**Product**
A battery-powered, wheeled robot that drives along drained pipes, ducts and near-level bores, and films and measures their walls.

**Who needs it**
Boring and maintenance contractors who must record a bore's condition without sending a person in.

**Size and mass**
- Passes a 600 mm round bore and also works on flat floors.
- Turns on the spot in a chamber 800 mm across.
- Clears 70 mm of debris under the body.
- At most 30 kg without payload, for a two-person lift.

**Driving**
- At least 0.35 m/s on the level.
- Climbs a 20 degree slope with full payload, and stays put there when power is lost.
- 2.1 hours on a charge at an average of 100 W, from a 25.6 V supply.

**Seeing**
- Colour picture aimable 135 degrees to each side, and from 20 degrees below level to straight up.
- Aiming angles known at switch-on, without a homing run.
- Depth measurement ahead, and its own light.

**Must fit**
- 3 kg of added sensors on four M4 screws, 180 x 220 mm apart.
- Ethernet tether of 6 to 6.5 mm, pulled with up to 200 N.
- A recovery point for a rope, rated 250 N.

**Safety and environment**
- A stop button cuts the drives but keeps picture and light.
- Dripping water, splashes and grit; no submersion.

**Business**
- Ten a year.
- Middle-priced professional equipment: cost matters, but a robot stuck in a bore costs more.
- We have a general engineering workshop with machining, fabrication, printing and electronics benches. Outside firms cast, mould, forge, form, weld, harden and coat, and the usual catalogues supply standard parts.

## Design

**What the bore and the slope ask**

My own mass budget is 20 kg. Adding up the pieces gives nearer 23 kg, an estimate until one is weighed, so I size the drives for 26 kg with payload, or 64 N a wheel.

- Slope of 20 degrees: 26 x 9.81 x sin 20° / 4 x 0.133 m = 2.9 N m a wheel.
- Spot turn on dry concrete, friction 0.9: the wheels stand 172 mm to the side and 160 mm fore and aft of the centre, so the driving share of the friction is 160/235. That gives 64 x 0.9 x 0.68 x 0.133 = 5.2 N m, for seconds.
- In a 600 mm bore the tyres stand on their outer shoulders, which pushes the wheels inward and loads the bearings sideways.

**Four fixed wheels, steered by skidding**

Steered front wheels are the first alternative. With a 320 mm wheelbase and 30 degrees of lock, the turning radius is 320 / tan 30° = 554 mm, too much for an 800 mm chamber. Four driven, fixed wheels turn within a 700 mm circle and need no steering joints in the grit. They cost tyre wear and the 5.2 N m above.

The 266 x 70 mm tyres are foam-filled, so they can't go flat. Width over tyres is 414 mm.

**Motors along the body, not across it**

The chassis is 260 mm wide with an open centre channel of 78 mm. Each side housing is 86 mm wide inside. The can of a 35 W motor is 94 mm long before any gearbox, so an in-line gearmotor across the body doesn't fit. A worm gearmotor lies lengthwise instead. Its worm also locks the wheel without power, so no mechanical brake is needed.

Each gives 0.18 N m x 62 x 0.45 = 5 N m rated, and 10 N m at the driver's current limit. That covers the climb continuously and the turn briefly. At 30 rpm the robot does 0.42 m/s.

**Keeping wheel loads out of the gearbox**

A 15 mm stainless axle runs in two 6002 bearings in a turned 6061 housing, whose spigot centres it in the rail. On flat ground the tyre's middle plane lies between the bearing centres. In the 600 mm bore the side push leaves about 4.9 N m on the pair. A spot turn on dry concrete puts 64 x 0.9 x 172/235 x 0.133 = 5.6 N m on it, or 5.6 / 0.018 = 310 N a bearing, against a static rating near 2,800 N.

The gearmotor hangs on the axle by its hollow shaft. A 120 mm torque arm stops it from turning, through a rubber mount that takes 10 / 0.12 = 83 N at the peak. Bolting the gearbox to the rail as well would make it fight the bearings over alignment.

The keyway in the aluminium hub needs a check: 10 N m / 7.5 mm = 1,330 N on 7 x 2 mm is 95 MPa, well below the yield of 6061-T6, near 275 MPa. The lip seal runs on a hardened, ground sleeve, because grit would score a soft axle.

**Battery low, electronics high**

The 25.6 V, 10 Ah pack is 70 mm wide and sits in the channel, on a floor that drops out with it. In the electronics box its 2.5 kg would ride about 110 mm higher.

The box is bent from 1.5 mm sheet. One piece forms floor, front and back; the sides go on after wiring. Its cover squeezes a 3 mm foam gasket to 2 mm against spacers, with screws at most 76 mm apart. Inside, a power tray and a computer tray stand on rubber mounts. Four closed nuts in the cover take the payload.

**A ball camera that knows where it looks**

A pan servo on the axis would block the leads' way, so it stands 28.8 mm beside a hollow spindle and drives it through gears. They are 36 to 36 teeth: the pan covers 310 degrees, which one turn of the servo's absolute encoder can hold. A 2:1 reduction would need 620 degrees, and the angle would be ambiguous at switch-on. The leads lie in a flat coil under the spindle, so they bend rather than twist.

The tilt servo sits inside the ball and drives it directly. The ball weighs about 0.1 kg; even with all of that 40 mm off the axis it asks 0.04 N m, against 0.13 rated. The pan has 0.12 N m rated, mostly for seal and lead friction, which I can't calculate well and must measure on a built head before release.

**Processes for ten a year**

Ten a year pays for no casting or moulding tools. The chassis, box and brackets are 5052 sheet in three gauges, laser cut and bent, with pressed-in nuts where the sheet is too thin to tap. Flanges that meet at a corner need relief notches. Axles, hubs, housings and rings are turned, and the brass gears are hobbed. Rim halves are spun over a mandrel. Dome and ball are printed in resin, and the yoke in ASA.

The main bought parts are gearmotors, servos, cameras, battery, drivers, computer, radio, tyres, bearings and seals.

**Leads, tether and stopping**

Each motor's potted leads run without a joint through one M25 gland into the box. The tether takes two and three quarter turns round a fixed drum. At a wet friction of 0.15, the clamp behind it holds 200 / e^(0.15 x 17.3) = 15 N.

The stop button drops a relay that feeds only the motor drivers. Cameras and lamps stay on.

**Assembly and service**

Each side is built first: axle unit into the open rail from outside, gearmotor from inside, then inner wall and front plate. Rear panel, top plate and box tray join the sides. Trays, deck and lamps follow, then the floor with its battery, the box's sides and cover, and the wheels.

The battery is unplugged through a hatch in the rear panel and comes down with eight screws. A gearmotor is slow to change, because the inner wall is held under the top plate and box.

**Check against the brief**

- 600 mm bore: met with the present dome. The robot stands 69 mm higher than on a flat floor, which leaves about 110 mm over the ball, or 24 mm once the dome is raised. Steering in the bore is to be tested with those 24 mm, because a skewed robot rides up the wall.
- Turn in 800 mm: met, 700 mm.
- Debris: met, 80 mm under the lowest screw ends.
- Mass: met by estimate, about 23 kg.
- Speed: met, 0.42 m/s.
- Slope: torque met, 2.9 of 5 N m. Grip on slime is to be tested, and so is the hold without power, where the worms' efficiency of 45% should keep them locked.
- Running time: met. 256 Wh / 100 W = 2.6 h, so 2.1 h uses 82% of the pack. Steady climbing shortens it.
- Aiming: partly missed. The axes turn 155 degrees each way and from 30 down to 90 up, but past about 110 degrees leads and the box's glands enter a level view, and the camera must look upward over the box. Before release a riser must lift the dome by at least 19 + 184 x tan 20° = 86 mm, so that the line of sight clears the box's cover at 135 degrees to the side and 20 down. The riser's form and the leads' way round it have to be worked out, because the leads to the ball and the left lamp now run where the raised dome would stand. That view is then to be tested.
- Angles at switch-on: met, pan's 310 and tilt's 120 degrees each lie within one encoder turn.
- Depth and light: fitted; picture quality is to be tested.
- Payload: 3 kg on the given screws, met. Even with all 29 N in the middle of a 220 mm strip of the 2.28 mm cover, 29 x 239 / 4 N mm makes 9 MPa, against a yield near 190.
- Tether: 200 N, to be tested on the bracket.
- Recovery, 250 N: to be tested. A dead robot slides on locked wheels. In a dry 600 mm bore that can take about 310 N on the level, and 255 x (0.9 / 0.748 x cos 20° + sin 20°) = 375 N up a 20 degree slope, both above the rating; 0.748 is the cosine of the wall's angle under the tyres. The rear panel is therefore of 3.04 mm sheet. At 375 N it sees 375 x 129 / 4 N mm over the 55 mm left below the hatch beside the eye's own hole, about 143 MPa, against a yield near 190; the front plates' 2.28 mm would see about 254 MPa there. The test must pull 375 N, and the buyer has yet to be asked whether the rating may rise to that.
- Stop button: met, the relay's contacts carry 30 A and the motors draw at most 4 x 4 = 16 A.
- Drips and grit: to be tested, as is the heat in the closed box.
- Cost: not costed; bought parts and outside work have to be priced before release.

Two more weak spots remain. The motor glands stand 40 mm apart, with 7 mm between their flats, and their dome nuts close on the leads only when all four are in. Before release a thin enough spanner must be found, or the glands set wider. Slack lead loops stand out over the right tyre and could snag; the released robot must have them tied down on the deck, beside the dome, in places that have to be worked out together with the riser. The model doesn't have these two changes for release yet: it still shows the dome without its riser and the lead loops loose.

design.py (build123d, millimetres) builds the pieces and their assembly, and ends with product, the parts list, where each made piece names the folder of its shop programs. Its other words: bodies: what moves as one, the first standing still; joins: how the copies of a body hold; joints: a tree, each at 0 in the pose drawn; couples: gears, screws, belts and cables; rolls: how it runs on the floor; cables: drawn only; order: each copy with the way it comes from, and how far; show: about six seconds of the product at work; along: threaded on before the wire is fixed; carries: the load of its use; yearly: how many are made in a year; spec: the ratings, loads, sizes and flows of such a product; drives: what moves each axis; tools: tool points with their payload. Part 1 of 4:

FILE: design.py
"""Four-wheeled, skid-steered pipe inspection robot with a pan-tilt ball camera, a depth camera and two lamps.

x across, z up, the nose toward -y; "left" is -x.
"""

import math

from build123d import *


# ---------------------------------------------------------------- stock and fasteners
HEAVY, HEAVY_R = 3.04, 4  # sheet gauge and inside bend radius
MEDIUM, MEDIUM_R = 2.28, 2.5
LIGHT, LIGHT_R = 1.52, 1.6
RELIEF = 1.5  # notch where two flanges meet at a corner
CLEAR = {2: 2.4, 2.5: 2.9, 3: 3.4, 4: 4.5, 5: 5.5, 6: 6.6, 8: 9}  # clearance holes
PITCH = {2: 0.4, 2.5: 0.45, 3: 0.5, 4: 0.7, 5: 0.8, 6: 1, 8: 1.25}
CLINCH = {3: (4.2, 6.3, 1.5), 4: (5.4, 7.9, 2), 5: (6.4, 8.7, 2)}  # shank, body, height
BLIND_NUT = (9, 7)  # closed-end clinch nut M4: height, thread
STANDOFF_D = {3: 4.2}
SLIT = 0.2  # in seals that open sideways for a lead that has its plugs on
CAP_HEAD = {2: (3.8, 1.5), 2.5: (4.5, 2), 4: (7, 3), 5: (8.5, 4), 6: (10, 5)}  # ISO 4762: head, key
BUTTON_HEAD = {2.5: (4.7, 1.4, 1.5), 3: (5.7, 1.65, 2), 4: (7.6, 2.2, 2.5), 5: (9.5, 2.75, 3), 6: (10.5, 3.3, 4)}  # ISO 7380: head, height, key
BEARING = {"6002": (15, 32, 9, 20.4), "6801": (12, 21, 5, 14.9), "685": (5, 11, 5, 6.9)}  # bore, outside, width, inner ring

# ---------------------------------------------------------------- chassis
SIDES = (1, -1)
HALF = 130  # half the chassis' width
END = 240  # half its length
REAR_OUT = HEAVY - MEDIUM  # the rear panel's heavier sheet stands out and down by so much
CHANNEL = 39  # half the open centre channel
UNDERSIDE = 84
CHASSIS_H = 110
RAIL_Z = UNDERSIDE + MEDIUM
WALL_Z, FLOOR_Z = RAIL_Z + HEAVY, RAIL_Z - LIGHT
TOP_Z = UNDERSIDE + CHASSIS_H
ROOF_Z = TOP_Z + MEDIUM
RAIL_LIP, WALL_LIP, WALL_TAB, PLATE_LIP = 28, 24, 36, 24  # flanges
OUTER_X, INNER_X, UNDER_X, FACE_X = 112, 53, 84, 64.5  # screw rows
FACE_ZS = (UNDERSIDE + 22.5, TOP_Z - 22.5)
UNDER_Y = END - 15
FLOOR_YS = (-180, -70, 70, 180)
OUTER_YS = (-205, -95, 95, 205)
INNER_YS = (-190, -35, 35, 190)
FLOOR_HALF, FLOOR_FRONT, FLOOR_BACK = 63, -200, 214
DROP_YS, DROP_HOLE = (-197, -137), 42  # where the motor leads pass the top plate
WAY_Y, WAY_Z, WAY_HOLE = 213, 142, 22  # where they pass the inner walls
KEY_HOLE, RAIL_DRAINS, RAIL_DRAIN_D = 12, [(100, y) for y in (-190, 0, 190)], 8  # a key's way to the axle's inner screw, and the side housings' drains
EYE_Z = UNDERSIDE + 46  # recovery eye
HATCH, HATCH_Z = (68, 38), UNDERSIDE + 83  # the fingers' way to the battery's plug
TETHER_Z, TETHER_W, TETHER_H, TETHER_FOOT = UNDERSIDE + 4, 116, 28, 70  # bracket of the tether's drum and clamp
TETHER_HOLE, DRUM, CLAMP_AT, CLAMP_SCREWS = (30, 19), (36, 41), (-34, 50), 20  # in its back and on its foot
DRUM_D, DRUM_L, DRUM_RIM_D, DRUM_RIM_T = 44, 20, 58, 2.5  # three turns side by side, bent to four diameters of the tether
DRUM_BORE, DRUM_FLOOR, DRUM_PCD, DRUM_DRAIN = 38, 4, 24, 8
CLAMP, CLAMP_BORE = (32, 16, 7), 5.5  # one shell, for a tether of 6 to 6.5

# ---------------------------------------------------------------- battery
BATTERY = (70, 220, 86)
BATTERY_CAP, BATTERY_CAP_Z = (60, 14), 53  # its rounded front end, in the open channel
STOP_W, STOP_FOOT, STOP_H, STOP_HOLE, STOP_SLOT = 50, 25, 20, (15, 16), 8
STRAP_YS, STRAP_W, STRAP_T = (-45, 45), 20, 1.5
OUTLET_X, OUTLET_Z, OUTLET_L, BATTERY_LEAD = 8, 30, 6, 4  # where the two leads leave the pack, and their diameter
FUSE_Y, FUSE_BODY, FUSE_HOLE = 166, (20, 36, 16), -8  # the pack's own fuse, on the floor behind it

# ---------------------------------------------------------------- wheel drive: z runs outward from the rail's outer face
TYRE_R, TYRE_W, GROOVES = 133, 70, 44
TYRE_GRIP = 1.5  # how far the rubber is stretched over the rim
AXLE_Y = 160  # half the wheelbase
WHEEL_AT = 42  # the wheel's middle plane
GEARBOX_D, GEARBOX_W, MOTOR_FACE, WORM_CENTRES, WORM_D = 68, 40, 25, 30, 22  # worm gearmotor of the wiper kind, alike on both faces
MOTOR_D, CAN_FROM, MOTOR_REACH, MOTOR_DROOP = 60, 44, 146, 10  # its can lies along the side housing, so many degrees below level
MOTOR_PCD, MOTOR_THREAD, PILOT_D, PILOT_L = 50.8, 11, 26, 2  # three M6, as on wiper motors
HOLLOW_D, HOLLOW_BORE, HOLLOW_L = 18, 12, 56  # its hollow shaft
MOTOR_OUTLET, MOTOR_LEADS = 39, (4, 0, -4)  # where its three potted leads leave
ARM_L, ARM_W, ARM_RING = 120, 24, 66  # torque arm
TORQUE_MOUNT = (25, 15, 6)  # bonded rubber between the arm's end and the rail: across, long, thread
ARM_AT = -2 * HEAVY - TORQUE_MOUNT[1]
MOTOR_AT = ARM_AT - MOTOR_FACE  # the gearbox's middle plane
PORT_D, FLANGE_D, FLANGE_T, FLANGE_PCD = 36, 70, 6, 56  # the bearing housing's spigot and flange
AXLE_D, SEAT_D, BEARING_W, _ = BEARING["6002"]
SLEEVE_D, SLEEVE_L, SEAL_W = 20, 9, 5
BEARING_ATS = (20, 20 + BEARING_W + SLEEVE_L)
CLIP_AT = BEARING_ATS[1] + BEARING_W
HUB_AT = CLIP_AT + SLEEVE_L
HOUSING_D, HOUSING_END, SPIGOT_L, THROAT_D = 40, HUB_AT - 1, 2, 27.5
SHOULDER_D, SHOULDER_L = 18, 4  # the axle's collar
STUB_AT, STUB_END = MOTOR_AT + HOLLOW_L / 2, MOTOR_AT - HOLLOW_L / 2
HUB_L, BOSS_D, BELL_D, BELL_BORE, BELL_T = 15, 28, 52, 43, 5
HUB_D, HUB_T, WHEEL_PCD, RIM_T = 81, 8, 66, 1.9
HUB_END = HUB_AT + HUB_L
AXLE_START, AXLE_END = STUB_END + 0.5, HUB_END - 0.5
HUB_FACE = WHEEL_AT - RIM_T
MOTOR_KEY, MOTOR_KEY_L, MOTOR_KEYSEAT, MOTOR_KEYWAY = 4, 25, 3.5, 7.8  # DIN 6885
HUB_KEY, HUB_KEY_L, HUB_KEYSEAT, HUB_KEYWAY = 5, 12, 4.5, 9.8  # DIN 6885
HUB_KEY_AT, MOTOR_KEY_AT = HUB_AT + 0.5, STUB_AT - MOTOR_KEY_L - 4
END_WASHER_D, END_WASHER_T, END_THREAD = 24, 4.5, 14
RIM_R, RIM_CORNER, RIM_SEAT, RIM_BEND, RIM_FLARE, RIM_LIP = 63.5, 8, 15, 5, 60, 9  # 5 inch split rim

# ---------------------------------------------------------------- electronics box
BOX_FRONT, BOX_BACK, BOX_H = -60, 230, 202
BOX_Y, BOX_L = (BOX_FRONT + BOX_BACK) / 2, BOX_BACK - BOX_FRONT
FOAM_W, FOAM_T, GASKET, COVER_SPACER_D = 15, 3, 2, 8  # the foam: its width, free and squeezed
BOX_LIP, SIDE_LIP, SEAM, EAVE = 18, 20, 10.5, 4  # flanges, the screw rows from the edges, the cover's overhang at both ends
TRAY_HALF = HALF - LIGHT
TRAY_H = BOX_H - MEDIUM - GASKET
TRAY_NOTCH = LIGHT + LIGHT_R + 1  # bend relief at its corners, filled with sealant
MOTOR_GLANDS = [(x, ROOF_Z + 45) for x in (-60, -20, 20, 60)]
CAMERA_GLANDS = [(x, ROOF_Z + 166) for x in (-88, 88)]
GLANDS = {25: (33, 30, 32), 32: (42, 38, 38)}  # thread: across flats, dome nut, height
GLAND_CIRCLE = {25: 7.2, 32: 11}  # the ways through their seals
MOTOR_WAYS, LEFT_WAYS, RIGHT_WAYS = (3.4, 2.6, 2.6), (5, 0, 4), (2.5, 4, 4)  # the leads that each seal grips
GLAND_WALL, GLAND_SEAL_L = 3, 12
LEAD_CLIP, LEAD_CLIP_TURN, LEAD_CLIP_REACH, LAMP_LEAD = (-86, ROOF_Z + 124), 30, 9, 4  # holds the left lamp's lead to the box's front
BOX_ENDS = (BOX_FRONT + SEAM, BOX_BACK - SEAM)
SIDE_SCREWS = [(y, z) for y in BOX_ENDS for z in (40, 110, 180)] + [(BOX_Y + y, 11) for y in (-70, 0, 70)]
END_NUTS = [(x, y) for y in BOX_ENDS for x in (-114, -38, 38, 114)]  # the cover's screws, 76 apart at most
EDGE_NUTS = [(side * (HALF - SEAM), BOX_Y + y) for side in (1, -1) for y in (-102, -34, 34, 102)]
COVER_SCREWS = END_NUTS + EDGE_NUTS
PAYLOAD_HOLES = (180, 220)  # four blind M4 threads, flush in the cover, for added sensors
RISER_Y, RISER_HOLE = 205, 22  # the battery's socket in the box's floor
SOCKET_NOSE, PLUG_AT, PLUG_L = (18, 14), 6, 26  # its thread and length, and the plug on it
PANEL = {"Main switch": (-70, 60, 22), "Fuse holder": (-25, 60, 16), "Charge fuse": (30, 60, 16), "Charge socket": (65, 60, 16),
         "Stop button": (70, 155, 22), "Tether socket": (-70, 155, 22), "Antenna": (0, 170, 16)}  # x, height, hole
SHELF_W, SHELF_L, SHELF_Y = 210, 200, 80  # both trays
MOUNT_D, MOUNT_H, MOUNT_THREAD, PILLAR_H, POST = 15, 15, 6.5, 70, 8
LOWER_Z = ROOF_Z + LIGHT + MOUNT_H
UPPER_Z = LOWER_Z + MEDIUM + PILLAR_H
MOUNTS = [(x, y) for x in (-96, 96) for y in (-91, 91)]
DRIVERS, DRIVER_HOLES = [(-50, -56), (50, -56)], (68, 44)
CONVERTERS, CONVERTER_HOLES = [(-58, 8), (58, 8)], 66
RELAY, RELAY_HOLES = (44, 64), 42
RESISTOR, RESISTOR_HOLES, RESISTOR_L = (89, 58), [(-9.9, -9.15), (9.9, 9.15)], 51
TERMINALS, TERMINAL_HOLES = (-36, 64), 78
COMPUTER, COMPUTER_HOLES = (-38, 38), (94, 90)
RADIO, RADIO_HOLES = (60, 62), (44, 34)
IMU, IMU_HOLES = (60, 12), (20, 20)
CONTROLLER, CONTROLLER_SIZE = (0, -56), (136, 72)
CONTROLLER_HOLES = [(x, side * y) for x, y in ((-63, 31), (0, 21), (63, 31)) for side in (-1, 1)]
BOARD_T = 1.6
CONTROLLER_PLUGS = {"encoder 1": (-49, -30), "encoder 2": (-32, -30), "lamp 1": (-17, -30), "camera": (0, -30), "lamp 2": (17, -30),
                    "encoder 3": (32, -30), "encoder 4": (49, -30), "power": (-50, 29), "computer": (-35, 30), "driver 1": (-18, 30),
                    "stop": (1, 30), "relay": (12, 30), "driver 2": (28, 30), "imu": (47, 30)}

# ---------------------------------------------------------------- deck, depth camera and lamps
DECK_Z, DECK_BACK, DECK_FOOT, DECK_TOE = 271, BOX_FRONT - 4, 39, 10
DECK_H = DECK_Z - ROOF_Z
PANE_Y, PANE_T, PANE_TAB, PANE_TABS = -END + 7, 3, 20, (-55, 55)
PANE_PLAY = 0.6  # for cutting, bending and warmth
DEPTH, DEPTH_Z, DEPTH_RIM = (120, 26, 29), 299, 3.5
DEPTH_SCREWS = 95  # two M4 in its back, as on the RealSense D455
DEPTH_PLUG_X, DEPTH_PLUG = 31, (12, 7, 10)  # its angled USB plug
DEPTH_EYES = [(-46, 10), (-15, 10), (22, 10), (46, 10)]
BRACKET_W, BRACKET_H, BRACKET_EAR, STUD_X, STUD_Y = 86, 27, 14, 32, -END + 13
SHELF_Z = DEPTH_Z - DEPTH[2] / 2 - MEDIUM
LAMP_X, LAMP_Y, LAMP_Z, LAMP_TOE = 114, -232, 298, 22
LAMP_D, LAMP_TAIL_D, FIN_D, FIN_ROOT, LAMP_L, BEZEL_T = 46, 38, 40, 26, 57, 5
FIN_FROM, FIN_GAP, FIN_PITCH, FINS, LAMP_HEAD = 12, 2.5, 4.5, 7, 45
LAMP_ROOM_D, LAMP_ROOM, LAMP_SEAL_D, LAMP_SEAL, LAMP_WAY = 26, 6, 30.2, 0.95, 6
GLASS_LIFT = 0.2  # the glass rides on its O-ring, clear of the body
GLASS_D, GLASS_T, BEZEL_PCD, LED_PCD, LAMP_SCREWS = 32, 3, 39, 18, 28
LAMP_BRACKET_W, LAMP_FOOT, LAMP_FOOT_HOLE = 40, 28, (13, 18)

# ---------------------------------------------------------------- ball camera: z from the deck
PAN_Y, BALL_Z, BALL_R, BALL_WALL, TILT = -147, 379, 42, 2.5, -10
FACE_D, FACE_SEAM = 68, 0.8  # the seam round the ball's face
TILT_RANGE, PAN_RANGE = (-30, 90), 155
BALL_UP = BALL_Z - DECK_Z
DOME_R, DOME_CENTRE, DOME_WALL, SOCKET_R = 59, 27, 2.5, BALL_R + 1.5
DOME_PCD, DOME_PORT_Z, DOME_PORT_D, DOME_PORT_T = 104, 32, 16, 5.5
DOME_WAYS = [(-2.5, 0, 5), (3.5, 0, 2.5)]  # supply and video
DRAIN, DRAIN_D = (30, 0), 5  # through base plate and deck
MODULE, GEAR_TEETH, PINION_TEETH, BACKLASH = 0.8, 36, 36, 0.08  # one turn of the servo's encoder covers the whole pan
GEAR_CENTRES = MODULE * (GEAR_TEETH + PINION_TEETH) / 2
SERVO, SERVO_OFFSET, SERVO_PLAY = (30, 15, 29), 7.5, 0.6  # the case, its middle from the shaft, the room round it
SERVO_EARS, SERVO_EAR_AT, SERVO_EAR_T, SERVO_LEAD_AT = 40, 7, 2.5, 25
DISC_D, DISC_AT, DISC_END, DISC_PCD, DISC_GRIP = 16, 0.5, 4.5, 12, 4.5  # its output disc, and what the M2 screws clamp on it
PAN_FACE, PAN_PLATE_D, PAN_POST_D = 41.5, 92, 9  # the pan plate's top, where it hangs in the dome
PAN_POSTS = [(x, y) for x in (-20, 20) for y in (-36, 36)]
PAN_UNDER = PAN_FACE - MEDIUM
SPINDLE_D, PAN_SEAT_D, PAN_BEARING_W, _ = BEARING["6801"]
TOWER_D, TOWER_H, TOWER_THROAT, TOWER_PCD = 34, 24, 18, 27.5
NOSE_D, NOSE_AT, NECK_D, NOSE_GROOVE_AT = 30, 15, 38, 17.5  # the housing's nose, and the dome's neck round it
NOSE_GROOVE, NOSE_CORD = (27, 3), 2  # O-ring 27 x 2
COLLAR_D, PAN_SEAL_D, PAN_SEAL_W = 16, 24, 4  # DIN 3760
COLLAR_FOOT_D, COLLAR_LEAD = 14, 20  # the collar's foot passes inside the free lip, and a cone of so many degrees opens it
PAN_SPACER_L, SPINDLE_BORE, BUNG_L = 8, 9, 8  # a JST GH plug passes the bore beside the other lead
BUNG_WAYS, BUNG_GRIP = [(-1.7, 0, 2.5), (1.7, 0, 2.5)], 0.6  # video and tilt servo; what the bore squeezes off the rubber
PAN_BEARING_ZS = (PAN_FACE, PAN_FACE + PAN_BEARING_W + PAN_SPACER_L)
COLLAR_Z = PAN_BEARING_ZS[1] + PAN_BEARING_W
GEAR_Z, GEAR_W, GEAR_HUB_D, GEAR_HUB_END, GEAR_NECK_D = 21, 4.5, 20, 15, 14.5
PINION_BORE, PINION_RECESS = 6, 1
PAN_STOP, DOG_L = (0, -16.5), 12  # if the head is turned by hand, the gear's long set screw meets this post 10 degrees past each end of the range
SPINDLE_Z, SPINDLE_FLAT, FLAT_W = GEAR_Z - 0.5, 5.6, 5
COIL_RS, COIL_TURNS, COIL_POST, COIL_POST_H = (16, 30), 2, (0, -38), 25  # the ball's leads lie in a flat coil under the spindle
CLIP_BORE, CLIP_T = 5.2, 1  # the clip at the coil's outer end
COIL_Z = PAN_UNDER - COIL_POST_H - CLIP_BORE / 2 - CLIP_T / 2
YOKE_FLOOR, YOKE_TOP, YOKE_FRONT, YOKE_BACK, YOKE_SIDE, YOKE_LEG, YOKE_WALL = -25, -19, -10, 14, 13, 6, 7  # from the ball's centre
YOKE_HUB_D, YOKE_HUB_L, YOKE_HUB_SEAT, YOKE_PILOT, YOKE_WAY, YOKE_HOLES = 27, 10, 8, (12, 3), 10, (18, 10)  # the metal hub under the yoke
YOKE_HUB_Z = YOKE_FLOOR - YOKE_HUB_L
YOKE_SEAT, YOKE_SCREW_Z, YOKE_SCREW_L = YOKE_HUB_Z + YOKE_HUB_SEAT, YOKE_HUB_Z + YOKE_HUB_SEAT / 2, 8
SPINDLE_L = BALL_UP + YOKE_SEAT - SPINDLE_Z
TILT_FACE, CHEEK_X, CHEEK_L, PIVOT_L, PIVOT_END = 20, 26, 12, 14, -32
BALL_BOSS, BALL_SCREWS = 8, [(x, z) for x in (-29.5, 29.5) for z in (-10, 10)]
HORN = (20, 8, 7.5)
SLOT_W = SPINDLE_D + 1.5  # it also drains the ball, whose camera and servo are sealed units
LENS_RING_D, LENS_BORE, LENS_SEAT, LENS_RING_T, WINDOW_D, WINDOW_T = 21, 14, 38, 3, 11, 1
SENSOR_Y, SENSOR_SIZE, SENSOR_HOLES, SENSOR_T, SENSOR_CASE, SENSOR_L = 27, 25, 20, 2, (18, 6.5), 12.5  # camera module
HEAD_BOARD, HEAD_BOARD_SIZE, HEAD_BOARD_HOLES = (-31, 0), (46, 24), [(-19, 0), (19, 0)]  # it lies along y, with its sockets downward
HEAD_POST, PAN_STOP_H = 8, 10
HEAD_PLUGS = {"pan": (-10, -6), "tilt": (0, -6), "supply": (8, -6.5), "camera": (-6.5, 5), "video": (6.5, 5)}


# ================================================================ sketches and features
def outline(points, plane=Plane.XY):
    with BuildSketch(plane) as sketch:
        Polygon(*points, align=None)
    return sketch.sketch


def section(points):
    """Half section (radius, z) of a round piece."""
    return outline(points, Plane.XZ)


def chamfered(points):
    """Turned profile from corners (radius, z) or (radius, z, chamfer)."""
    out = []
    for k, (r, z, *c) in enumerate(points):
        if not c:
            out.append((r, z))
            continue
        for q in (points[k - 1], points[(k + 1) % len(points)]):
            length = math.hypot(q[0] - r, q[1] - z)
            out.append((r + (q[0] - r) * c[0] / length, z + (q[1] - z) * c[0] / length))
    return out


def circles(points, d, plane=Plane.XY):
    with BuildSketch(plane) as sketch:
        with Locations(*points):
            Circle(d / 2)
    return sketch.sketch


def rectangles(points, w, h, r=0, plane=Plane.XY):
    with BuildSketch(plane) as sketch:
        with Locations(*points):
            RectangleRounded(w, h, r) if r else Rectangle(w, h)
    return sketch.sketch


def stadium(w, h, plane, at=(0, 0), turn=0):
    with BuildSketch(plane) as sketch:
        with Locations(at):
            SlotOverall(w, h, rotation=turn)
    return sketch.sketch


def slit_ways(ways, plane, reach):
    """Openings (x, y, diameter) for leads, each slit outward to the rim."""
    with BuildSketch(plane) as sketch:
        for x, y, d in ways:
            with Locations((x, y)):
                Circle(d / 2)
                Rectangle(reach, SLIT, rotation=math.degrees(math.atan2(y, x)), align=(Align.MIN, Align.CENTER))
    return sketch.sketch


def hexagon(flats, plane=Plane.XY):
    with BuildSketch(plane) as sketch:
        RegularPolygon(flats / 2, 6, major_radius=False)
    return sketch.sketch


def folded(outer, t, r, plane):
    """Section of a sheet that follows the outer corners, turning left by a right angle at each."""
    points = [Vector(*p) for p in outer]
    normals = [(b - a).normalized().rotate(Axis.Z, 90) for a, b in zip(points, points[1:])]
    shifts = [normals[0], *(a + b for a, b in zip(normals, normals[1:])), normals[-1]]
    inner = [p + shift * t for p, shift in zip(points, shifts)]
    with BuildSketch(plane) as sketch:
        Polygon(*points, *reversed(inner), align=None)
        for corners, radius in ((inner[1:-1], r), (points[1:-1], r + t)):
            fillet([v for v in sketch.vertices() if any((Vector(v) - c).length < 0.01 for c in corners)], radius)
    return sketch.sketch


def tooth_gaps(teeth, plane):
    """The gaps of an involute spur gear, 20 degrees, with a tooth on +x."""
    pitch, alpha = MODULE * teeth / 2, math.radians(20)
    base, root, tip = pitch * math.cos(alpha), pitch - 1.25 * MODULE, pitch + MODULE + 0.15
    unwound = lambda r: math.tan(a := math.acos(min(base / r, 1))) - a
    half = lambda r: (math.pi * MODULE / 2 + BACKLASH) / (2 * pitch) - unwound(pitch) + unwound(r)
    at = lambda r, side: (r * math.cos(half(r)), side * r * math.sin(half(r)))
    foot = max(base, root)
    with BuildSketch() as gap:
        with BuildLine():
            for side in (-1, 1):
                ThreePointArc(at(foot, side), at(pitch, side), at(tip, side))
                if foot > root:
                    Line(at(root, side), at(foot, side))
            Line(at(tip, -1), at(tip, 1))
            Line(at(root, -1), at(root, 1))
        make_face()
    with BuildSketch(plane) as gaps:
        with PolarLocations(0, teeth, start_angle=180 / teeth):
            add(gap.sketch)
    return gaps.sketch


def bolt_circle(count, d, start=0):
    return [(d / 2 * math.cos(a := math.radians(start + 360 * k / count)), d / 2 * math.sin(a)) for k in range(count)]


def grid(size, centre=(0, 0)):
    return [(centre[0] + i * size[0] / 2, centre[1] + j * size[1] / 2) for i in (-1, 1) for j in (-1, 1)]


def pair(span, centre=(0, 0)):
    return [(centre[0] + i * span / 2, centre[1]) for i in (-1, 1)]


def mirrored(points):
    return [(side * x, y) for side in (1, -1) for x, y in points]


def level(z):
    return Plane.XY.offset(z)


def across(y):
    """The plane of x and z at y; its normal points to the nose."""
    return Plane.XZ.offset(-y)


def along(x):
    """The plane of y and z at x."""
    return Plane.YZ.offset(x)


def cut(sketch, depth):
    extrude(sketch, amount=depth, mode=Mode.SUBTRACT)


def drill(plane, points, d, depth, core=None, core_depth=0):
    """Blind holes against the plane's normal. A tapped one has its core drilled deeper, and ends in the drill's point."""
    core, core_depth = core or d, core_depth or depth
    tip = core / 2 / math.tan(math.radians(59))
    with Locations(plane), Locations(*points):
        Cylinder(d / 2, depth, align=(Align.CENTER, Align.CENTER, Align.MAX), mode=Mode.SUBTRACT)
        Cylinder(core / 2, core_depth, align=(Align.CENTER, Align.CENTER, Align.MAX), mode=Mode.SUBTRACT)
        with Locations((0, 0, -core_depth - tip / 2)):
            Cone(0, core / 2, tip, mode=Mode.SUBTRACT)


def tap(plane, points, d, depth):
    drill(plane, points, d, depth, d - PITCH[d], depth + 3 * PITCH[d])


def round_corners(part, axis, points, r):
    """Rounds the edges along the axis that pass through the points."""
    fillet([e for e in part.edges().filter_by(axis) if any(e.distance_to(p) < 0.01 for p in points)], r)


# ================================================================ chassis
UNDER_HOLES = [(INNER_X, y) for y in (-UNDER_Y, *FLOOR_YS, UNDER_Y)]
FLANGE_HOLES = bolt_circle(4, FLANGE_PCD, 45)
TETHER_HOLES = [(x, TETHER_Z + z) for x, z in mirrored([TETHER_HOLE])]
ARM_ENDS = mirrored([(AXLE_Y - ARM_L * math.cos(math.radians(MOTOR_DROOP)), TYRE_R - ARM_L * math.sin(math.radians(MOTOR_DROOP)))])
DRUM_HOLES = bolt_circle(3, DRUM_PCD, 60)
DRUM_NUTS = [(DRUM[0] + x, DRUM[1] + y) for x, y in DRUM_HOLES]
CLAMP_NUTS = [(CLAMP_AT[0], CLAMP_AT[1] + y) for y, _ in pair(CLAMP_SCREWS)]


def make_side_rail():
    """C section that carries two wheel drives; z from its underside."""
    high, reach = TOP_Z - RAIL_Z, END - MEDIUM - HEAVY_R - 0.2  # clear of the rear panel's bend
    with BuildPart() as rail:
        extrude(folded([(CHANNEL, 0), (HALF, 0), (HALF, high), (HALF - RAIL_LIP, high)], HEAVY, HEAVY_R, across(0)), amount=reach, both=True)
        for y in (-AXLE_Y, AXLE_Y):
            cut(circles([(y, TYRE_R - RAIL_Z)], PORT_D + 0.4, along(HALF)), -HEAVY)
            cut(circles([(y + u, TYRE_R - RAIL_Z + v) for u, v in FLANGE_HOLES], CLINCH[5][0], along(HALF)), -HEAVY)
        cut(circles([(y, z - RAIL_Z) for y, z in ARM_ENDS], CLEAR[6], along(HALF)), -HEAVY)
        cut(circles(UNDER_HOLES, CLEAR[5]), HEAVY)
        cut(circles(RAIL_DRAINS, RAIL_DRAIN_D), HEAVY)
        cut(circles([(UNDER_X, y) for y in (-UNDER_Y, UNDER_Y)], CLINCH[5][0]), HEAVY)
        cut(circles([(OUTER_X, y) for y in OUTER_YS], CLINCH[5][0], level(high)), -HEAVY)
    return rail.part


def make_inner_wall():
    """Pan that closes a rail, with its two motors, toward the channel; z from its underside."""
    high, reach, inset = TOP_Z - WALL_Z, END - MEDIUM, LIGHT + LIGHT_R + RELIEF
    lip, tab = CHANNEL + WALL_LIP, CHANNEL + WALL_TAB
    with BuildPart() as wall:
        extrude(folded([(lip, high), (CHANNEL, high), (CHANNEL, 0), (lip, 0)], LIGHT, LIGHT_R, across(0)), amount=reach - inset, both=True)
        extrude(folded([(tab, reach), (CHANNEL, reach), (CHANNEL, -reach), (tab, -reach)], LIGHT, LIGHT_R, level(inset)), amount=high - 2 * inset)
        cut(circles(mirrored([(WAY_Y, WAY_Z - WALL_Z)]), WAY_HOLE, along(CHANNEL)), LIGHT)
        cut(circles(mirrored([(AXLE_Y, TYRE_R - WALL_Z)]), KEY_HOLE, along(CHANNEL)), LIGHT)
        cut(rectangles([(y, high / 2) for y in (-56, 56)], 90, 60, 12, along(CHANNEL)), LIGHT)  # the motors' air, screened by the battery
        cut(circles(UNDER_HOLES, CLINCH[5][0]), LIGHT)
        cut(circles([(INNER_X, y) for y in INNER_YS], CLINCH[5][0], level(high)), -LIGHT)
        for end in (-1, 1):
            cut(circles([(FACE_X, z - WALL_Z) for z in FACE_ZS], CLINCH[5][0], across(end * reach)), end * LIGHT)
    return wall.part


def end_plate(x0, x1, sides, rear=False):
    """Plate with a lip under the rails; y from the chassis' end, z from its underside. The rear one is heavier, for the pull on the recovery eye,
    and grows outward, so that its inner faces lie like the front ones'."""
    t, r, out = (HEAVY, HEAVY_R, -REAR_OUT) if rear else (MEDIUM, MEDIUM_R, 0)
    with BuildPart() as plate:
        extrude(folded([(out, CHASSIS_H), (out, out), (PLATE_LIP, out)], t, r, along(x0)), amount=x1 - x0)
        round_corners(plate, Axis.Z, [(x, PLATE_LIP, 1) for x in (x0, x1)], 3)
        cut(circles([(s * FACE_X, z - UNDERSIDE) for s in sides for z in FACE_ZS], CLEAR[5], across(out)), -t)
        cut(circles([(s * x, END - UNDER_Y) for s in sides for x in (INNER_X, UNDER_X)], CLEAR[5], level(out)), t)
        if rear:
            cut(circles([(0, EYE_Z - UNDERSIDE)], CLEAR[8], across(out)), -t)
            cut(rectangles([(0, HATCH_Z - UNDERSIDE)], *HATCH, 8, across(out)), -t)
            cut(circles([(x, z - UNDERSIDE) for x, z in TETHER_HOLES], CLINCH[5][0], across(out)), -t)
    return plate.part


def make_right_front_plate():
    return end_plate(CHANNEL, HALF, [1])


def make_left_front_plate():
    with BuildPart() as plate:
        add(mirror(make_right_front_plate(), Plane.YZ, mode=Mode.PRIVATE))
    return plate.part


def make_rear_panel():
    return end_plate(-HALF, HALF, [-1, 1], rear=True)


def make_tether_bracket():
    """Takes the tether's pull into the chassis; y from the rear panel, z from its underside"""
    with BuildPart() as bracket:
        extrude(folded([(0, TETHER_H), (0, 0), (TETHER_FOOT, 0)], HEAVY, HEAVY_R, along(0)), amount=TETHER_W / 2, both=True)
        round_corners(bracket, Axis.Z, [(s * TETHER_W / 2, TETHER_FOOT, 1) for s in (-1, 1)], 16)
        round_corners(bracket, Axis.Y, [(s * TETHER_W / 2, 1, TETHER_H) for s in (-1, 1)], 4)
        cut(circles(mirrored([TETHER_HOLE]), CLEAR[5], across(0)), -HEAVY)
        cut(circles(CLAMP_NUTS, CLINCH[4][0]), HEAVY)
        cut(circles(DRUM_NUTS, CLINCH[5][0]), HEAVY)
        cut(circles([DRUM], DRUM_DRAIN), HEAVY)
    return bracket.part


TETHER_DRUM = chamfered([
    (DRUM_DRAIN / 2, 0), (DRUM_D / 2, 0, 0.3), (DRUM_D / 2, DRUM_L, 1), (DRUM_RIM_D / 2, DRUM_L, 0.8), (DRUM_RIM_D / 2, DRUM_L + DRUM_RIM_T, 0.8),
    (DRUM_BORE / 2, DRUM_L + DRUM_RIM_T, 0.5), (DRUM_BORE / 2, DRUM_FLOOR), (DRUM_DRAIN / 2, DRUM_FLOOR)])


def make_tether_drum():
    """Fixed capstan. The tether takes two and three quarter turns round it, so that of 200 N the clamp holds 15 at most, wet (friction 0.15)"""
    with BuildPart() as drum:
        revolve(section(TETHER_DRUM), Axis.Z)
        cut(circles(DRUM_HOLES, CLEAR[5]), DRUM_FLOOR)
    return drum.part


TOP_HOLES = mirrored([(OUTER_X, y) for y in OUTER_YS] + [(INNER_X, y) for y in INNER_YS])
DECK_HOLES = [(x, y) for x, y in TOP_HOLES if y < BOX_FRONT and abs(x) == OUTER_X]
BOX_HOLES = [(x, y) for x, y in TOP_HOLES if y > BOX_FRONT]
PANE_SLOT, PANE_SLOTS = (PANE_TAB + 2 * PANE_PLAY, PANE_T + PANE_PLAY), [(x, PANE_Y) for x in PANE_TABS]


def make_top_plate():
    with BuildPart() as plate:
        extrude(rectangles([(0, 0)], 2 * HALF, 2 * END, 1), amount=MEDIUM)
        cut(circles(TOP_HOLES, CLEAR[5]), MEDIUM)
        cut(circles([(0, y) for y in DROP_YS], DROP_HOLE), MEDIUM)
        cut(rectangles(PANE_SLOTS, *PANE_SLOT), MEDIUM)
        cut(rectangles([(0, y) for y in (17, 157)], 80, 126, 12), MEDIUM)  # windows under the box
        cut(rectangles(mirrored([(84, y) for y in (17, 157)]), 38, 126, 12), MEDIUM)
    return plate.part


FLOOR_HOLES = mirrored([(INNER_X, y) for y in FLOOR_YS])
STOP_HOLES = [(i * STOP_HOLE[0], j * (BATTERY[1] / 2 + STOP_HOLE[1])) for j in (-1, 1) for i in (-1, 1)]


def make_floor():
    """Closes the channel and carries the battery."""
    with BuildPart() as floor:
        extrude(rectangles([(0, (FLOOR_FRONT + FLOOR_BACK) / 2)], 2 * FLOOR_HALF, FLOOR_BACK - FLOOR_FRONT, 6), amount=LIGHT)
        cut(circles(FLOOR_HOLES, CLEAR[5]), LIGHT)
        cut(circles([*STOP_HOLES, (FUSE_HOLE, FUSE_Y)], CLINCH[4][0]), LIGHT)
        cut(rectangles(mirrored([((BATTERY[0] + STRAP_T) / 2, y) for y in STRAP_YS]), 3, STRAP_W + 3, 1), LIGHT)
    return floor.part


def make_battery_stop():
    """Set against the battery in its slots"""
    with BuildPart() as stop:
        extrude(folded([(0, STOP_H), (0, 0), (STOP_FOOT, 0)], MEDIUM, MEDIUM_R, along(0)), amount=STOP_W / 2, both=True)
        round_corners(stop, Axis.Z, [(s * STOP_W / 2, STOP_FOOT, 1) for s in (-1, 1)], 3)
        round_corners(stop, Axis.Y, [(s * STOP_W / 2, 1, STOP_H) for s in (-1, 1)], 3)
        cut(rectangles(mirrored([STOP_HOLE]), CLEAR[4], STOP_SLOT, 2), MEDIUM)
    return stop.part


# ================================================================ wheel drive
MOTOR_HOLES = bolt_circle(3, MOTOR_PCD, 60)


def make_motor_plate():
    """Torque arm. The gearmotor rides on the axle, which alone centres it; the rubber mount at this arm's end only keeps it from turning,
    with 42 N at rated torque and 83 N (0.17 MPa of shear) at the peak."""
    with BuildPart() as plate:
        with BuildSketch() as shape:
            Circle(ARM_RING / 2)
            with Locations((ARM_L / 2, 0)):
                SlotCenterToCenter(ARM_L, ARM_W)
            fillet([v for v in shape.vertices() if 0 < v.X < ARM_RING / 2 and abs(abs(v.Y) - ARM_W / 2) < 0.01], 6)
        extrude(amount=HEAVY)
        cut(circles([(0, 0)], PILOT_D + 0.3), HEAVY)
        cut(circles([*MOTOR_HOLES, (ARM_L, 0)], CLEAR[6]), HEAVY)
    return plate.part


CLIP_GROOVE = (33.7, 1.3)  # DIN 472 for a bore of 32
BEARING_HOUSING = chamfered([
    (THROAT_D / 2, -SPIGOT_L, 0.3), (PORT_D / 2, -SPIGOT_L, 0.5), (PORT_D / 2, 0), (FLANGE_D / 2, 0, 0.5), (FLANGE_D / 2, FLANGE_T, 0.5),
    (HOUSING_D / 2, FLANGE_T, 1), (HOUSING_D / 2, HOUSING_END, 0.5), (SEAT_D / 2, HOUSING_END, 0.7), (SEAT_D / 2, BEARING_ATS[0]), (THROAT_D / 2, BEARING_ATS[0])])


def make_bearing_housing():
    """Its spigot centres the whole drive in the rail."""
    with BuildPart() as housing:
        revolve(section(BEARING_HOUSING), Axis.Z)
        cut(circles([(0, 0)], CLIP_GROOVE[0], level(CLIP_AT)), CLIP_GROOVE[1])
        cut(circles(FLANGE_HOLES, CLEAR[5]), FLANGE_T)
    return housing.part


AXLE_SEAT_D = AXLE_D + 0.01  # k6 for the bearings
HUB_SEAT_D = AXLE_D - 0.03
STUB_D = HOLLOW_BORE - 0.03
AXLE = chamfered([
    (0, AXLE_START), (STUB_D / 2, AXLE_START, 0.7), (STUB_D / 2, STUB_AT), (AXLE_D / 2, STUB_AT, 0.2), (AXLE_D / 2, BEARING_ATS[0] - SHOULDER_L - 3),
    (SHOULDER_D / 2, BEARING_ATS[0] - SHOULDER_L), (SHOULDER_D / 2, BEARING_ATS[0]), (AXLE_SEAT_D / 2, BEARING_ATS[0]),
    (AXLE_SEAT_D / 2, CLIP_AT), (HUB_SEAT_D / 2, CLIP_AT + 1), (HUB_SEAT_D / 2, AXLE_END, 0.7), (0, AXLE_END)])
KEYSEATS = [(MOTOR_KEY, MOTOR_KEY_L, MOTOR_KEY_AT, MOTOR_KEYSEAT), (HUB_KEY, HUB_KEY_L, HUB_KEY_AT, HUB_KEYSEAT)]


def make_axle():
    """The hub is keyed and screwed on its outer end, and the gearmotor's hollow shaft on its inner one."""
    with BuildPart() as axle:
        revolve(section(AXLE), Axis.Z)
        tap(level(AXLE_END), [(0, 0)], 6, END_THREAD)
        tap(Plane((0, 0, AXLE_START), x_dir=(1, 0, 0), z_dir=(0, 0, -1)), [(0, 0)], 6, END_THREAD)
        for wide, long, start, floor in KEYSEATS:
            extrude(stadium(long, wide, along(floor), (0, start + long / 2), 90), amount=wide, mode=Mode.SUBTRACT)
    return axle.part


SLEEVE = chamfered([(AXLE_D / 2 + 0.03, 0, 0.5), (SLEEVE_D / 2, 0, 0.3), (SLEEVE_D / 2, SLEEVE_L, 0.3), (AXLE_D / 2 + 0.03, SLEEVE_L, 0.5)])


def make_axle_sleeve():
    """Spaces the inner rings, and is the lip seal's track: hardened and plunge ground."""
    with BuildPart() as sleeve:
        revolve(section(SLEEVE), Axis.Z)
    return sleeve.part


WHEEL_HOLES = bolt_circle(4, WHEEL_PCD, 45)
HUB = chamfered([
    (BELL_BORE / 2, HUB_FACE - HUB_T, 0.5), (HUB_D / 2, HUB_FACE - HUB_T, 0.5), (HUB_D / 2, HUB_FACE, 0.5), (BELL_D / 2 - 0.1, HUB_FACE), (BELL_D / 2 - 0.1, HUB_AT + BELL_T, 1),
    (BOSS_D / 2, HUB_AT + BELL_T, 1), (BOSS_D / 2, HUB_END, 0.5), (AXLE_D / 2, HUB_END), (AXLE_D / 2, HUB_AT, 0.5), (BELL_BORE / 2, HUB_AT, 0.5)])


def make_hub():
    """A bell that reaches back over the bearing housing."""
    with BuildPart() as hub:
        revolve(section(HUB), Axis.Z)
        cut(rectangles([(HUB_KEYWAY / 2, 0)], HUB_KEYWAY, HUB_KEY, plane=level(HUB_AT)), HUB_L)
        cut(circles(WHEEL_HOLES, 6, level(HUB_FACE)), -HUB_T)
    return hub.part


END_SINK_D = 2.24 * 6  # ISO 10642 M6
END_WASHER = chamfered([(CLEAR[6] / 2, 0), (END_WASHER_D / 2, 0, 0.3), (END_WASHER_D / 2, END_WASHER_T, 1), (END_SINK_D / 2, END_WASHER_T),
                        (CLEAR[6] / 2, END_WASHER_T - (END_SINK_D - CLEAR[6]) / 2)])


def make_end_washer():
    with BuildPart() as washer:
        revolve(section(END_WASHER), Axis.Z)
    return washer.part


def rim_flare(inward, angle=RIM_FLARE, beyond=0):
    """A point of the rim's flare, so far inside the face that the tyre lies on."""
    a, r = math.radians(angle), RIM_BEND + inward
    return (RIM_R + RIM_BEND - r * math.cos(a) + beyond * math.sin(a), RIM_SEAT + r * math.sin(a) + beyond * math.cos(a))


def make_rim_half():
    """Spun dish; two go back to back."""
    flat = RIM_R - RIM_T - RIM_CORNER
    with BuildPart() as rim:
        with BuildSketch(Plane.XZ):
            with BuildLine():
                for inward in (0, RIM_T):
                    Line((BELL_D / 2, inward), (flat, inward))
                    RadiusArc((flat, inward), (RIM_R - inward, RIM_T + RIM_CORNER), -(RIM_CORNER + RIM_T - inward))
                    Line((RIM_R - inward, RIM_T + RIM_CORNER), rim_flare(inward, 0))
                    RadiusArc(rim_flare(inward, 0), rim_flare(inward), RIM_BEND + inward)
                    Line(rim_flare(inward), rim_flare(inward, beyond=RIM_LIP))
                Line((BELL_D / 2, 0), (BELL_D / 2, RIM_T))
                Line(rim_flare(0, beyond=RIM_LIP), rim_flare(RIM_T, beyond=RIM_LIP))
            make_face()
        revolve(axis=Axis.Z)
        cut(circles(WHEEL_HOLES, CLEAR[6]), RIM_T)
    return rim.part


# ================================================================ electronics box: z from the top plate
def make_box_tray():
    """Floor, front and back of the box, with lips for the sides and the cover."""
    inset = TRAY_NOTCH
    with BuildPart() as tray:
        extrude(folded([(BOX_FRONT + BOX_LIP, TRAY_H), (BOX_FRONT, TRAY_H), (BOX_FRONT, 0), (BOX_BACK, 0), (BOX_BACK, TRAY_H), (BOX_BACK - BOX_LIP, TRAY_H)],
                       LIGHT, LIGHT_R, along(0)), amount=TRAY_HALF - inset, both=True)
        for y, way in ((BOX_FRONT, 1), (BOX_BACK, -1)):
            x, lip = way * TRAY_HALF, y + way * BOX_LIP
            extrude(folded([(-x, lip), (-x, y), (x, y), (x, lip)], LIGHT, LIGHT_R, level(inset)), amount=TRAY_H - 2 * inset)
        extrude(folded([(-TRAY_HALF, BOX_LIP), (-TRAY_HALF, 0), (TRAY_HALF, 0), (TRAY_HALF, BOX_LIP)], LIGHT, LIGHT_R, across(BOX_BACK - BOX_LIP - 1)),
                amount=BOX_BACK - BOX_FRONT - 2 * BOX_LIP - 2)
        for glands, d in ((MOTOR_GLANDS, 25), (CAMERA_GLANDS, 32)):
            cut(circles([(x, z - ROOF_Z) for x, z in glands], d + 0.3, across(BOX_FRONT)), -LIGHT)
        cut(circles([(LEAD_CLIP[0], LEAD_CLIP[1] - ROOF_Z)], CLINCH[4][0], across(BOX_FRONT)), -LIGHT)
        for x, z, d in PANEL.values():
            cut(circles([(x, z)], d + 0.3, across(BOX_BACK)), LIGHT)
        for side in (-1, 1):
            cut(circles(SIDE_SCREWS, CLINCH[4][0], along(side * TRAY_HALF)), -side * LIGHT)
        cut(circles(END_NUTS, CLINCH[4][0], level(TRAY_H)), -LIGHT)
        cut(circles(BOX_HOLES, CLEAR[5]), LIGHT)
        cut(circles([(x, SHELF_Y + y) for x, y in MOUNTS], 4), LIGHT)
        cut(circles([(0, RISER_Y)], RISER_HOLE + 0.3), LIGHT)
    return tray.part


def make_box_side():
    """Bedded in sealant on the tray's lips and screwed on for good; its flange carries the cover's gasket. y from the box's middle."""
    with BuildPart() as side:
        extrude(folded([(HALF, TRAY_NOTCH), (HALF, TRAY_H), (HALF - SIDE_LIP, TRAY_H)], LIGHT, LIGHT_R, across(0)), amount=BOX_L / 2 - BOX_LIP - 1, both=True)
        extrude(rectangles([(0, TRAY_H / 2)], BOX_L, TRAY_H - 2 * TRAY_NOTCH, plane=along(HALF)), amount=-LIGHT)
        cut(circles([(y - BOX_Y, z) for y, z in SIDE_SCREWS], CLEAR[4], along(HALF)), -LIGHT)
        cut(circles([(x, y - BOX_Y) for x, y in EDGE_NUTS if x > 0], CLINCH[4][0], level(TRAY_H)), -LIGHT)
    return side.part


PAYLOAD_NUTS = grid(PAYLOAD_HOLES, (0, BOX_Y))


def make_box_cover():
    """Comes down flat on its gasket, and is screwed against spacers all round; z from its underside."""
    with BuildPart() as cover:
        extrude(rectangles([(0, BOX_Y)], 2 * HALF, BOX_L + 2 * EAVE, 3), amount=MEDIUM)
        cut(circles(COVER_SCREWS, CLEAR[4]), MEDIUM)
        cut(circles(PAYLOAD_NUTS, CLINCH[4][0]), MEDIUM)
    return cover.part


DRIVER_POSTS = [p for centre in DRIVERS for p in grid(DRIVER_HOLES, centre)]
UNIT_HOLES = [*(p for centre in CONVERTERS for p in pair(CONVERTER_HOLES, centre)), *pair(RELAY_HOLES, RELAY), *pair(TERMINAL_HOLES, TERMINALS)]
RESISTOR_NUTS = [(RESISTOR[0] + x, RESISTOR[1] + y) for x, y in RESISTOR_HOLES]
UPPER_POSTS = [*grid(COMPUTER_HOLES, COMPUTER), *grid(RADIO_HOLES, RADIO), *grid(IMU_HOLES, IMU), *((CONTROLLER[0] + x, CONTROLLER[1] + y) for x, y in CONTROLLER_HOLES)]

def make_power_tray():
    """Carries and cools drivers, converters, relay and brake resistor"""
    with BuildPart() as tray:
        extrude(rectangles([(0, 0)], SHELF_W, SHELF_L, 8), amount=MEDIUM)
        cut(circles(MOUNTS, CLEAR[4]), MEDIUM)
        cut(circles(DRIVER_POSTS, STANDOFF_D[3]), MEDIUM)
        cut(rectangles(DRIVERS, 54, 44, 10), MEDIUM)
        cut(circles(UNIT_HOLES, CLINCH[4][0]), MEDIUM)
        cut(circles(RESISTOR_NUTS, CLINCH[3][0]), MEDIUM)
    return tray.part


def make_computer_tray():
    with BuildPart() as tray:
        extrude(rectangles([(0, 0)], SHELF_W, SHELF_L, 8), amount=MEDIUM)
        cut(circles(MOUNTS, CLEAR[4]), MEDIUM)
        cut(circles(UPPER_POSTS, STANDOFF_D[3]), MEDIUM)
        cut(rectangles([COMPUTER], 70, 66, 10), MEDIUM)
        cut(rectangles(pair(64, CONTROLLER), 44, 40, 10), MEDIUM)
    return tray.part


def make_controller_board():
    """Microcontroller, regulators, fused lamp and relay switches, guarded encoder inputs and the sockets of the harness"""
    with BuildPart() as board:
        extrude(rectangles([(0, 0)], *CONTROLLER_SIZE, 3), amount=BOARD_T)
        cut(circles(CONTROLLER_HOLES, 3.2), BOARD_T)
    return board.part


# ================================================================ deck, camera bracket and lamps
def lamp_place(side):
    """On the deck under the middle of a lamp's back; the beam runs along -y."""
    return Pos(side * LAMP_X, LAMP_Y, DECK_Z) * Rot(0, 0, side * LAMP_TOE) * Pos(0, LAMP_L + BEZEL_T, 0)


LAMP_FEET = [tuple((lamp_place(side) * Pos(*p)).position)[:2] for side in (-1, 1) for p in mirrored([LAMP_FOOT_HOLE])]
DOME_HOLES = bolt_circle(3, DOME_PCD, 30)
STUDS = mirrored([(STUD_X, STUD_Y)])


def make_deck():
    """Hoop over the wiring bay, with its feet turned inward; z from the top plate."""
    foot = HALF - DECK_FOOT
    with BuildPart() as deck:
        extrude(folded([(foot, 0), (HALF, 0), (HALF, DECK_H), (-HALF, DECK_H), (-HALF, 0), (-foot, 0)], MEDIUM, MEDIUM_R, across(DECK_BACK)), amount=END + DECK_BACK)
        cut(rectangles([(0, -END)], 2 * HALF, 2 * DECK_TOE), MEDIUM + MEDIUM_R)  # the feet end behind the window
        cut(circles(DECK_HOLES, CLEAR[5]), MEDIUM)
        top = level(DECK_H)
        cut(circles(DECK_HOLES, 11, top), -MEDIUM)  # for the driver
        cut(rectangles(PANE_SLOTS, *PANE_SLOT, plane=top), -MEDIUM)
        cut(circles(STUDS, CLEAR[4], top), -MEDIUM)
        cut(circles([(x, PAN_Y + y) for x, y in DOME_HOLES], CLEAR[3], top), -MEDIUM)
        cut(circles([(DRAIN[0], PAN_Y + DRAIN[1])], DRAIN_D, top), -MEDIUM)
        cut(circles(LAMP_FEET, CLINCH[4][0], top), -MEDIUM)
    return deck.part


def make_bay_window():
    """Clear front of the bay, held by four tabs; y from the top plate."""
    side, top = HALF - MEDIUM - PANE_PLAY, DECK_H - MEDIUM - PANE_PLAY
    right = [(side, 0), (side, top - MEDIUM_R), (side - MEDIUM_R, top)]
    with BuildPart() as pane:
        with BuildSketch():
            Polygon(*right, *((-x, y) for x, y in reversed(right)), align=None)
            with Locations(*((x, (DECK_H - MEDIUM) / 2) for x in PANE_TABS)):
                Rectangle(PANE_TAB, DECK_H + MEDIUM - 0.4)
        extrude(amount=PANE_T)
    return pane.part


def make_camera_bracket():
    """Shelf under the depth camera and back behind it; y from the camera's back, z from the shelf's underside."""
    front, axis = 2 - DEPTH[1], DEPTH_Z - SHELF_Z
    with BuildPart() as bracket:
        extrude(folded([(front, 0), (MEDIUM, 0), (MEDIUM, BRACKET_H)], MEDIUM, MEDIUM_R, along(0)), amount=BRACKET_W / 2, both=True)
        round_corners(bracket, Axis.Z, [(s * BRACKET_W / 2, front, 1) for s in (-1, 1)], 3)
        round_corners(bracket, Axis.Y, [(s * BRACKET_W / 2, 1, BRACKET_H) for s in (-1, 1)], 5)
        cut(circles([(x, y + END - DEPTH[1]) for x, y in STUDS], 4), MEDIUM)
        extrude(stadium(DEPTH_SCREWS + BRACKET_EAR, BRACKET_EAR, across(0), (0, axis)), amount=-MEDIUM)  # ears
        cut(circles(pair(DEPTH_SCREWS, (0, axis)), CLEAR[4], across(0)), -MEDIUM)
        cut(rectangles([(DEPTH_PLUG_X, axis)], DEPTH_PLUG[0] + 3, DEPTH_PLUG[1] + 3, 2, across(0)), -MEDIUM)
    return bracket.part


CAMERA_SPACER = chamfered([(CLEAR[4] / 2, 0), (6, 0, 0.3), (6, SHELF_Z - DECK_Z, 0.3), (CLEAR[4] / 2, SHELF_Z - DECK_Z)])


def make_camera_spacer():
    with BuildPart() as spacer:
        revolve(section(CAMERA_SPACER), Axis.Z)
    return spacer.part


def make_lamp_bracket():
    """y from the lamp's back, z from the deck"""
    axis = LAMP_Z - DECK_Z
    with BuildPart() as bracket:
        extrude(folded([(0, axis + 15), (0, 0), (LAMP_FOOT, 0)], HEAVY, HEAVY_R, along(0)), amount=LAMP_BRACKET_W / 2, both=True)
        round_corners(bracket, Axis.Z, [(s * LAMP_BRACKET_W / 2, LAMP_FOOT, 1) for s in (-1, 1)], 4)
        round_corners(bracket, Axis.Y, [(s * LAMP_BRACKET_W / 2, 1, axis + 15) for s in (-1, 1)], 12)
        cut(circles(mirrored([LAMP_FOOT_HOLE]), CLEAR[4]), HEAVY)
        cut(circles([(0, axis)], 18.5, across(0)), -HEAVY)
        cut(circles(pair(LAMP_SCREWS, (0, axis)), CLEAR[4], across(0)), -HEAVY)
    return bracket.part


BEZEL_HOLES = bolt_circle(4, BEZEL_PCD, 45)
FIN_GAPS = [FIN_FROM + 1 + k * FIN_PITCH for k in range(FINS)]
GLAND_THREAD = (12, 1.5, 9, 13.5)  # M12 x 1.5: thread and core depth
LAMP_BODY = chamfered([
    (LAMP_WAY / 2, 0), (LAMP_TAIL_D / 2, 0, 0.5), (LAMP_TAIL_D / 2, FIN_FROM - 2), (FIN_D / 2, FIN_FROM - 1), (FIN_D / 2, LAMP_HEAD), (LAMP_D / 2, LAMP_HEAD + 3), (LAMP_D / 2, LAMP_L, 0.3),
    (LAMP_SEAL_D / 2, LAMP_L), (LAMP_SEAL_D / 2, LAMP_L - LAMP_SEAL), (LAMP_ROOM_D / 2, LAMP_L - LAMP_SEAL), (LAMP_ROOM_D / 2, LAMP_L - LAMP_ROOM), (LAMP_WAY / 2, LAMP_L - LAMP_ROOM)])
LAMP_THREADS = {"bezel": 6, "module": 5.5, "bracket": 7.5}  # depths


def make_lamp_body():
    """Finned heat sink; z runs with the beam."""
    d, pitch, thread, core = GLAND_THREAD
    back = Plane((0, 0, 0), x_dir=(1, 0, 0), z_dir=(0, 0, -1))
    with BuildPart() as body:
        revolve(section(LAMP_BODY), Axis.Z)
        revolve(rectangles([((FIN_ROOT + LAMP_D) / 4, z + FIN_GAP / 2) for z in FIN_GAPS], (LAMP_D - FIN_ROOT) / 2, FIN_GAP, plane=Plane.XZ), Axis.Z, mode=Mode.SUBTRACT)
        drill(back, [(0, 0)], d, thread, d - pitch, core)
        tap(back, pair(LAMP_SCREWS), 4, LAMP_THREADS["bracket"])
        tap(level(LAMP_L), BEZEL_HOLES, 2.5, LAMP_THREADS["bezel"])
        tap(level(LAMP_L - LAMP_ROOM), pair(LED_PCD), 2.5, LAMP_THREADS["module"])
    return body.part


LAMP_BEZEL = chamfered([(GLASS_D / 2 + 0.15, 0), (LAMP_D / 2, 0, 0.3), (LAMP_D / 2, BEZEL_T, 0.8), (GLASS_D / 2 - 2, BEZEL_T, 1), 
                        (GLASS_D / 2 - 2, GLASS_LIFT + GLASS_T), (GLASS_D / 2 + 0.15, GLASS_LIFT + GLASS_T)])


def make_lamp_bezel():
    with BuildPart() as bezel:
        revolve(section(LAMP_BEZEL), Axis.Z)
        cut(circles(BEZEL_HOLES, CLEAR[2.5]), BEZEL_T)
    return bezel.part


# ================================================================ ball camera
HEAD_POSTS = [(HEAD_BOARD[0] + y, HEAD_BOARD[1] + x) for x, y in HEAD_BOARD_HOLES]
SERVO_HOLES = pair(SERVO_EARS, (SERVO_OFFSET, 0))
DISC_HOLES = bolt_circle(4, DISC_PCD)
PAN_EARS = [(GEAR_CENTRES, -x) for x, _ in SERVO_HOLES]
TOWER_HOLES = bolt_circle(3, TOWER_PCD, 60)
INSERT = {2: (3, 3), 2.5: (3.5, 4), 3: (4, 6)}  # outside, length
GLUE_GAP = 0.05  # resin doesn't melt, so its inserts are bonded


def make_base_plate():
    """Closes the dome from below once its leads are plugged in."""
    with BuildPart() as plate:
        Cylinder(DOME_R, MEDIUM, align=(Align.CENTER, Align.CENTER, Align.MIN))
        cut(circles(DOME_HOLES, CLEAR[3]), MEDIUM)
        cut(circles([DRAIN], DRAIN_D), MEDIUM)
    return plate.part


def make_pan_plate():
    """Carries housing, servo and board, and shuts the bearings into their housing. The servo slides into its slot from the rim,
    with its potted lead above the plate"""
    slot_x, slot_w = GEAR_CENTRES - (SERVO[1] + SERVO_PLAY) / 2, SERVO[0] + SERVO_PLAY  # room to set the gears' mesh
    flanks = [side * slot_w / 2 - SERVO_OFFSET for side in SIDES]
    with BuildPart() as plate:
        extrude(circles([(0, 0)], PAN_PLATE_D), amount=MEDIUM)
        cut(circles([(0, 0)], TOWER_THROAT), MEDIUM)
        cut(circles(TOWER_HOLES + PAN_POSTS, CLEAR[3]), MEDIUM)
        cut(rectangles([(slot_x + PAN_PLATE_D / 2, -SERVO_OFFSET)], PAN_PLATE_D, slot_w, 1), MEDIUM)
        round_corners(plate, Axis.Z, [(math.sqrt(PAN_PLATE_D ** 2 / 4 - y ** 2), y, 1) for y in flanks], 1)
        cut(circles([*PAN_EARS, COIL_POST], CLINCH[3][0]), MEDIUM)
        cut(circles([*HEAD_POSTS, PAN_STOP], STANDOFF_D[3]), MEDIUM)
    return plate.part


TOWER_BORE, TOWER_THREAD = PAN_SEAT_D - 0.01, 7  # M7 for the bearings
PAN_HOUSING = chamfered([
    (TOWER_BORE / 2, 0, 0.4), (TOWER_D / 2, 0, 0.3), (TOWER_D / 2, NOSE_AT, 0.3), (NOSE_D / 2, NOSE_AT), (NOSE_D / 2, TOWER_H, 0.7), (PAN_SEAL_D / 2, TOWER_H, 0.5),
    (PAN_SEAL_D / 2, TOWER_H - PAN_SEAL_W), (TOWER_THROAT / 2, TOWER_H - PAN_SEAL_W), (TOWER_THROAT / 2, COLLAR_Z - PAN_FACE), (TOWER_BORE / 2, COLLAR_Z - PAN_FACE)])


def make_pan_housing():
    """The bearings go in from below, each pressed by its outer ring. Its nose, with the spindle's seal, stands above the floor of the dome's socket,
    which drains forward. z from the pan plate"""
    root, wide = NOSE_GROOVE
    with BuildPart() as housing:
        revolve(section(PAN_HOUSING), Axis.Z)
        revolve(rectangles([((root + TOWER_D) / 4, NOSE_GROOVE_AT + wide / 2)], (TOWER_D - root) / 2, wide, plane=Plane.XZ), Axis.Z, mode=Mode.SUBTRACT)
        tap(Plane((0, 0, 0), x_dir=(1, 0, 0), z_dir=(0, 0, -1)), TOWER_HOLES, 3, TOWER_THREAD)
    return housing.part


SPINDLE_FIT = SPINDLE_D - 0.02
COLLAR_AT, COLLAR_END = COLLAR_Z - SPINDLE_Z, PAN_FACE + TOWER_H - SPINDLE_Z
COLLAR_CONE = (COLLAR_D - COLLAR_FOOT_D) / 2 / math.tan(math.radians(COLLAR_LEAD))
SPINDLE_FLATS = (DOME_PORT_Z - SPINDLE_Z, BALL_UP + YOKE_SCREW_Z - SPINDLE_Z)
PAN_SPINDLE = chamfered([
    (SPINDLE_BORE / 2, 0, 0.5), (SPINDLE_FIT / 2, 0, 0.4), (SPINDLE_FIT / 2, COLLAR_AT), (COLLAR_FOOT_D / 2, COLLAR_AT), (COLLAR_D / 2, COLLAR_AT + COLLAR_CONE),
    (COLLAR_D / 2, COLLAR_END, 0.3), (SPINDLE_FIT / 2, COLLAR_END), (SPINDLE_FIT / 2, SPINDLE_L, 0.4), (SPINDLE_BORE / 2, SPINDLE_L, 0.5)])


def make_pan_spindle():
    """Hollow, for the ball's leads. Its collar stands on the upper bearing and is the seal's track, which a cone leads into the lip;
    z from its lower end"""
    with BuildPart() as spindle:
        revolve(section(PAN_SPINDLE), Axis.Z)
        cut(rectangles([(0, z) for z in SPINDLE_FLATS], SPINDLE_D, FLAT_W, plane=across(SPINDLE_FLAT)), -1)
    return spindle.part


OUTER_SPACER = chamfered([(TOWER_THROAT / 2, 0), (PAN_SEAT_D / 2 - 0.05, 0, 0.3), (PAN_SEAT_D / 2 - 0.05, PAN_SPACER_L, 0.3), (TOWER_THROAT / 2, PAN_SPACER_L)])
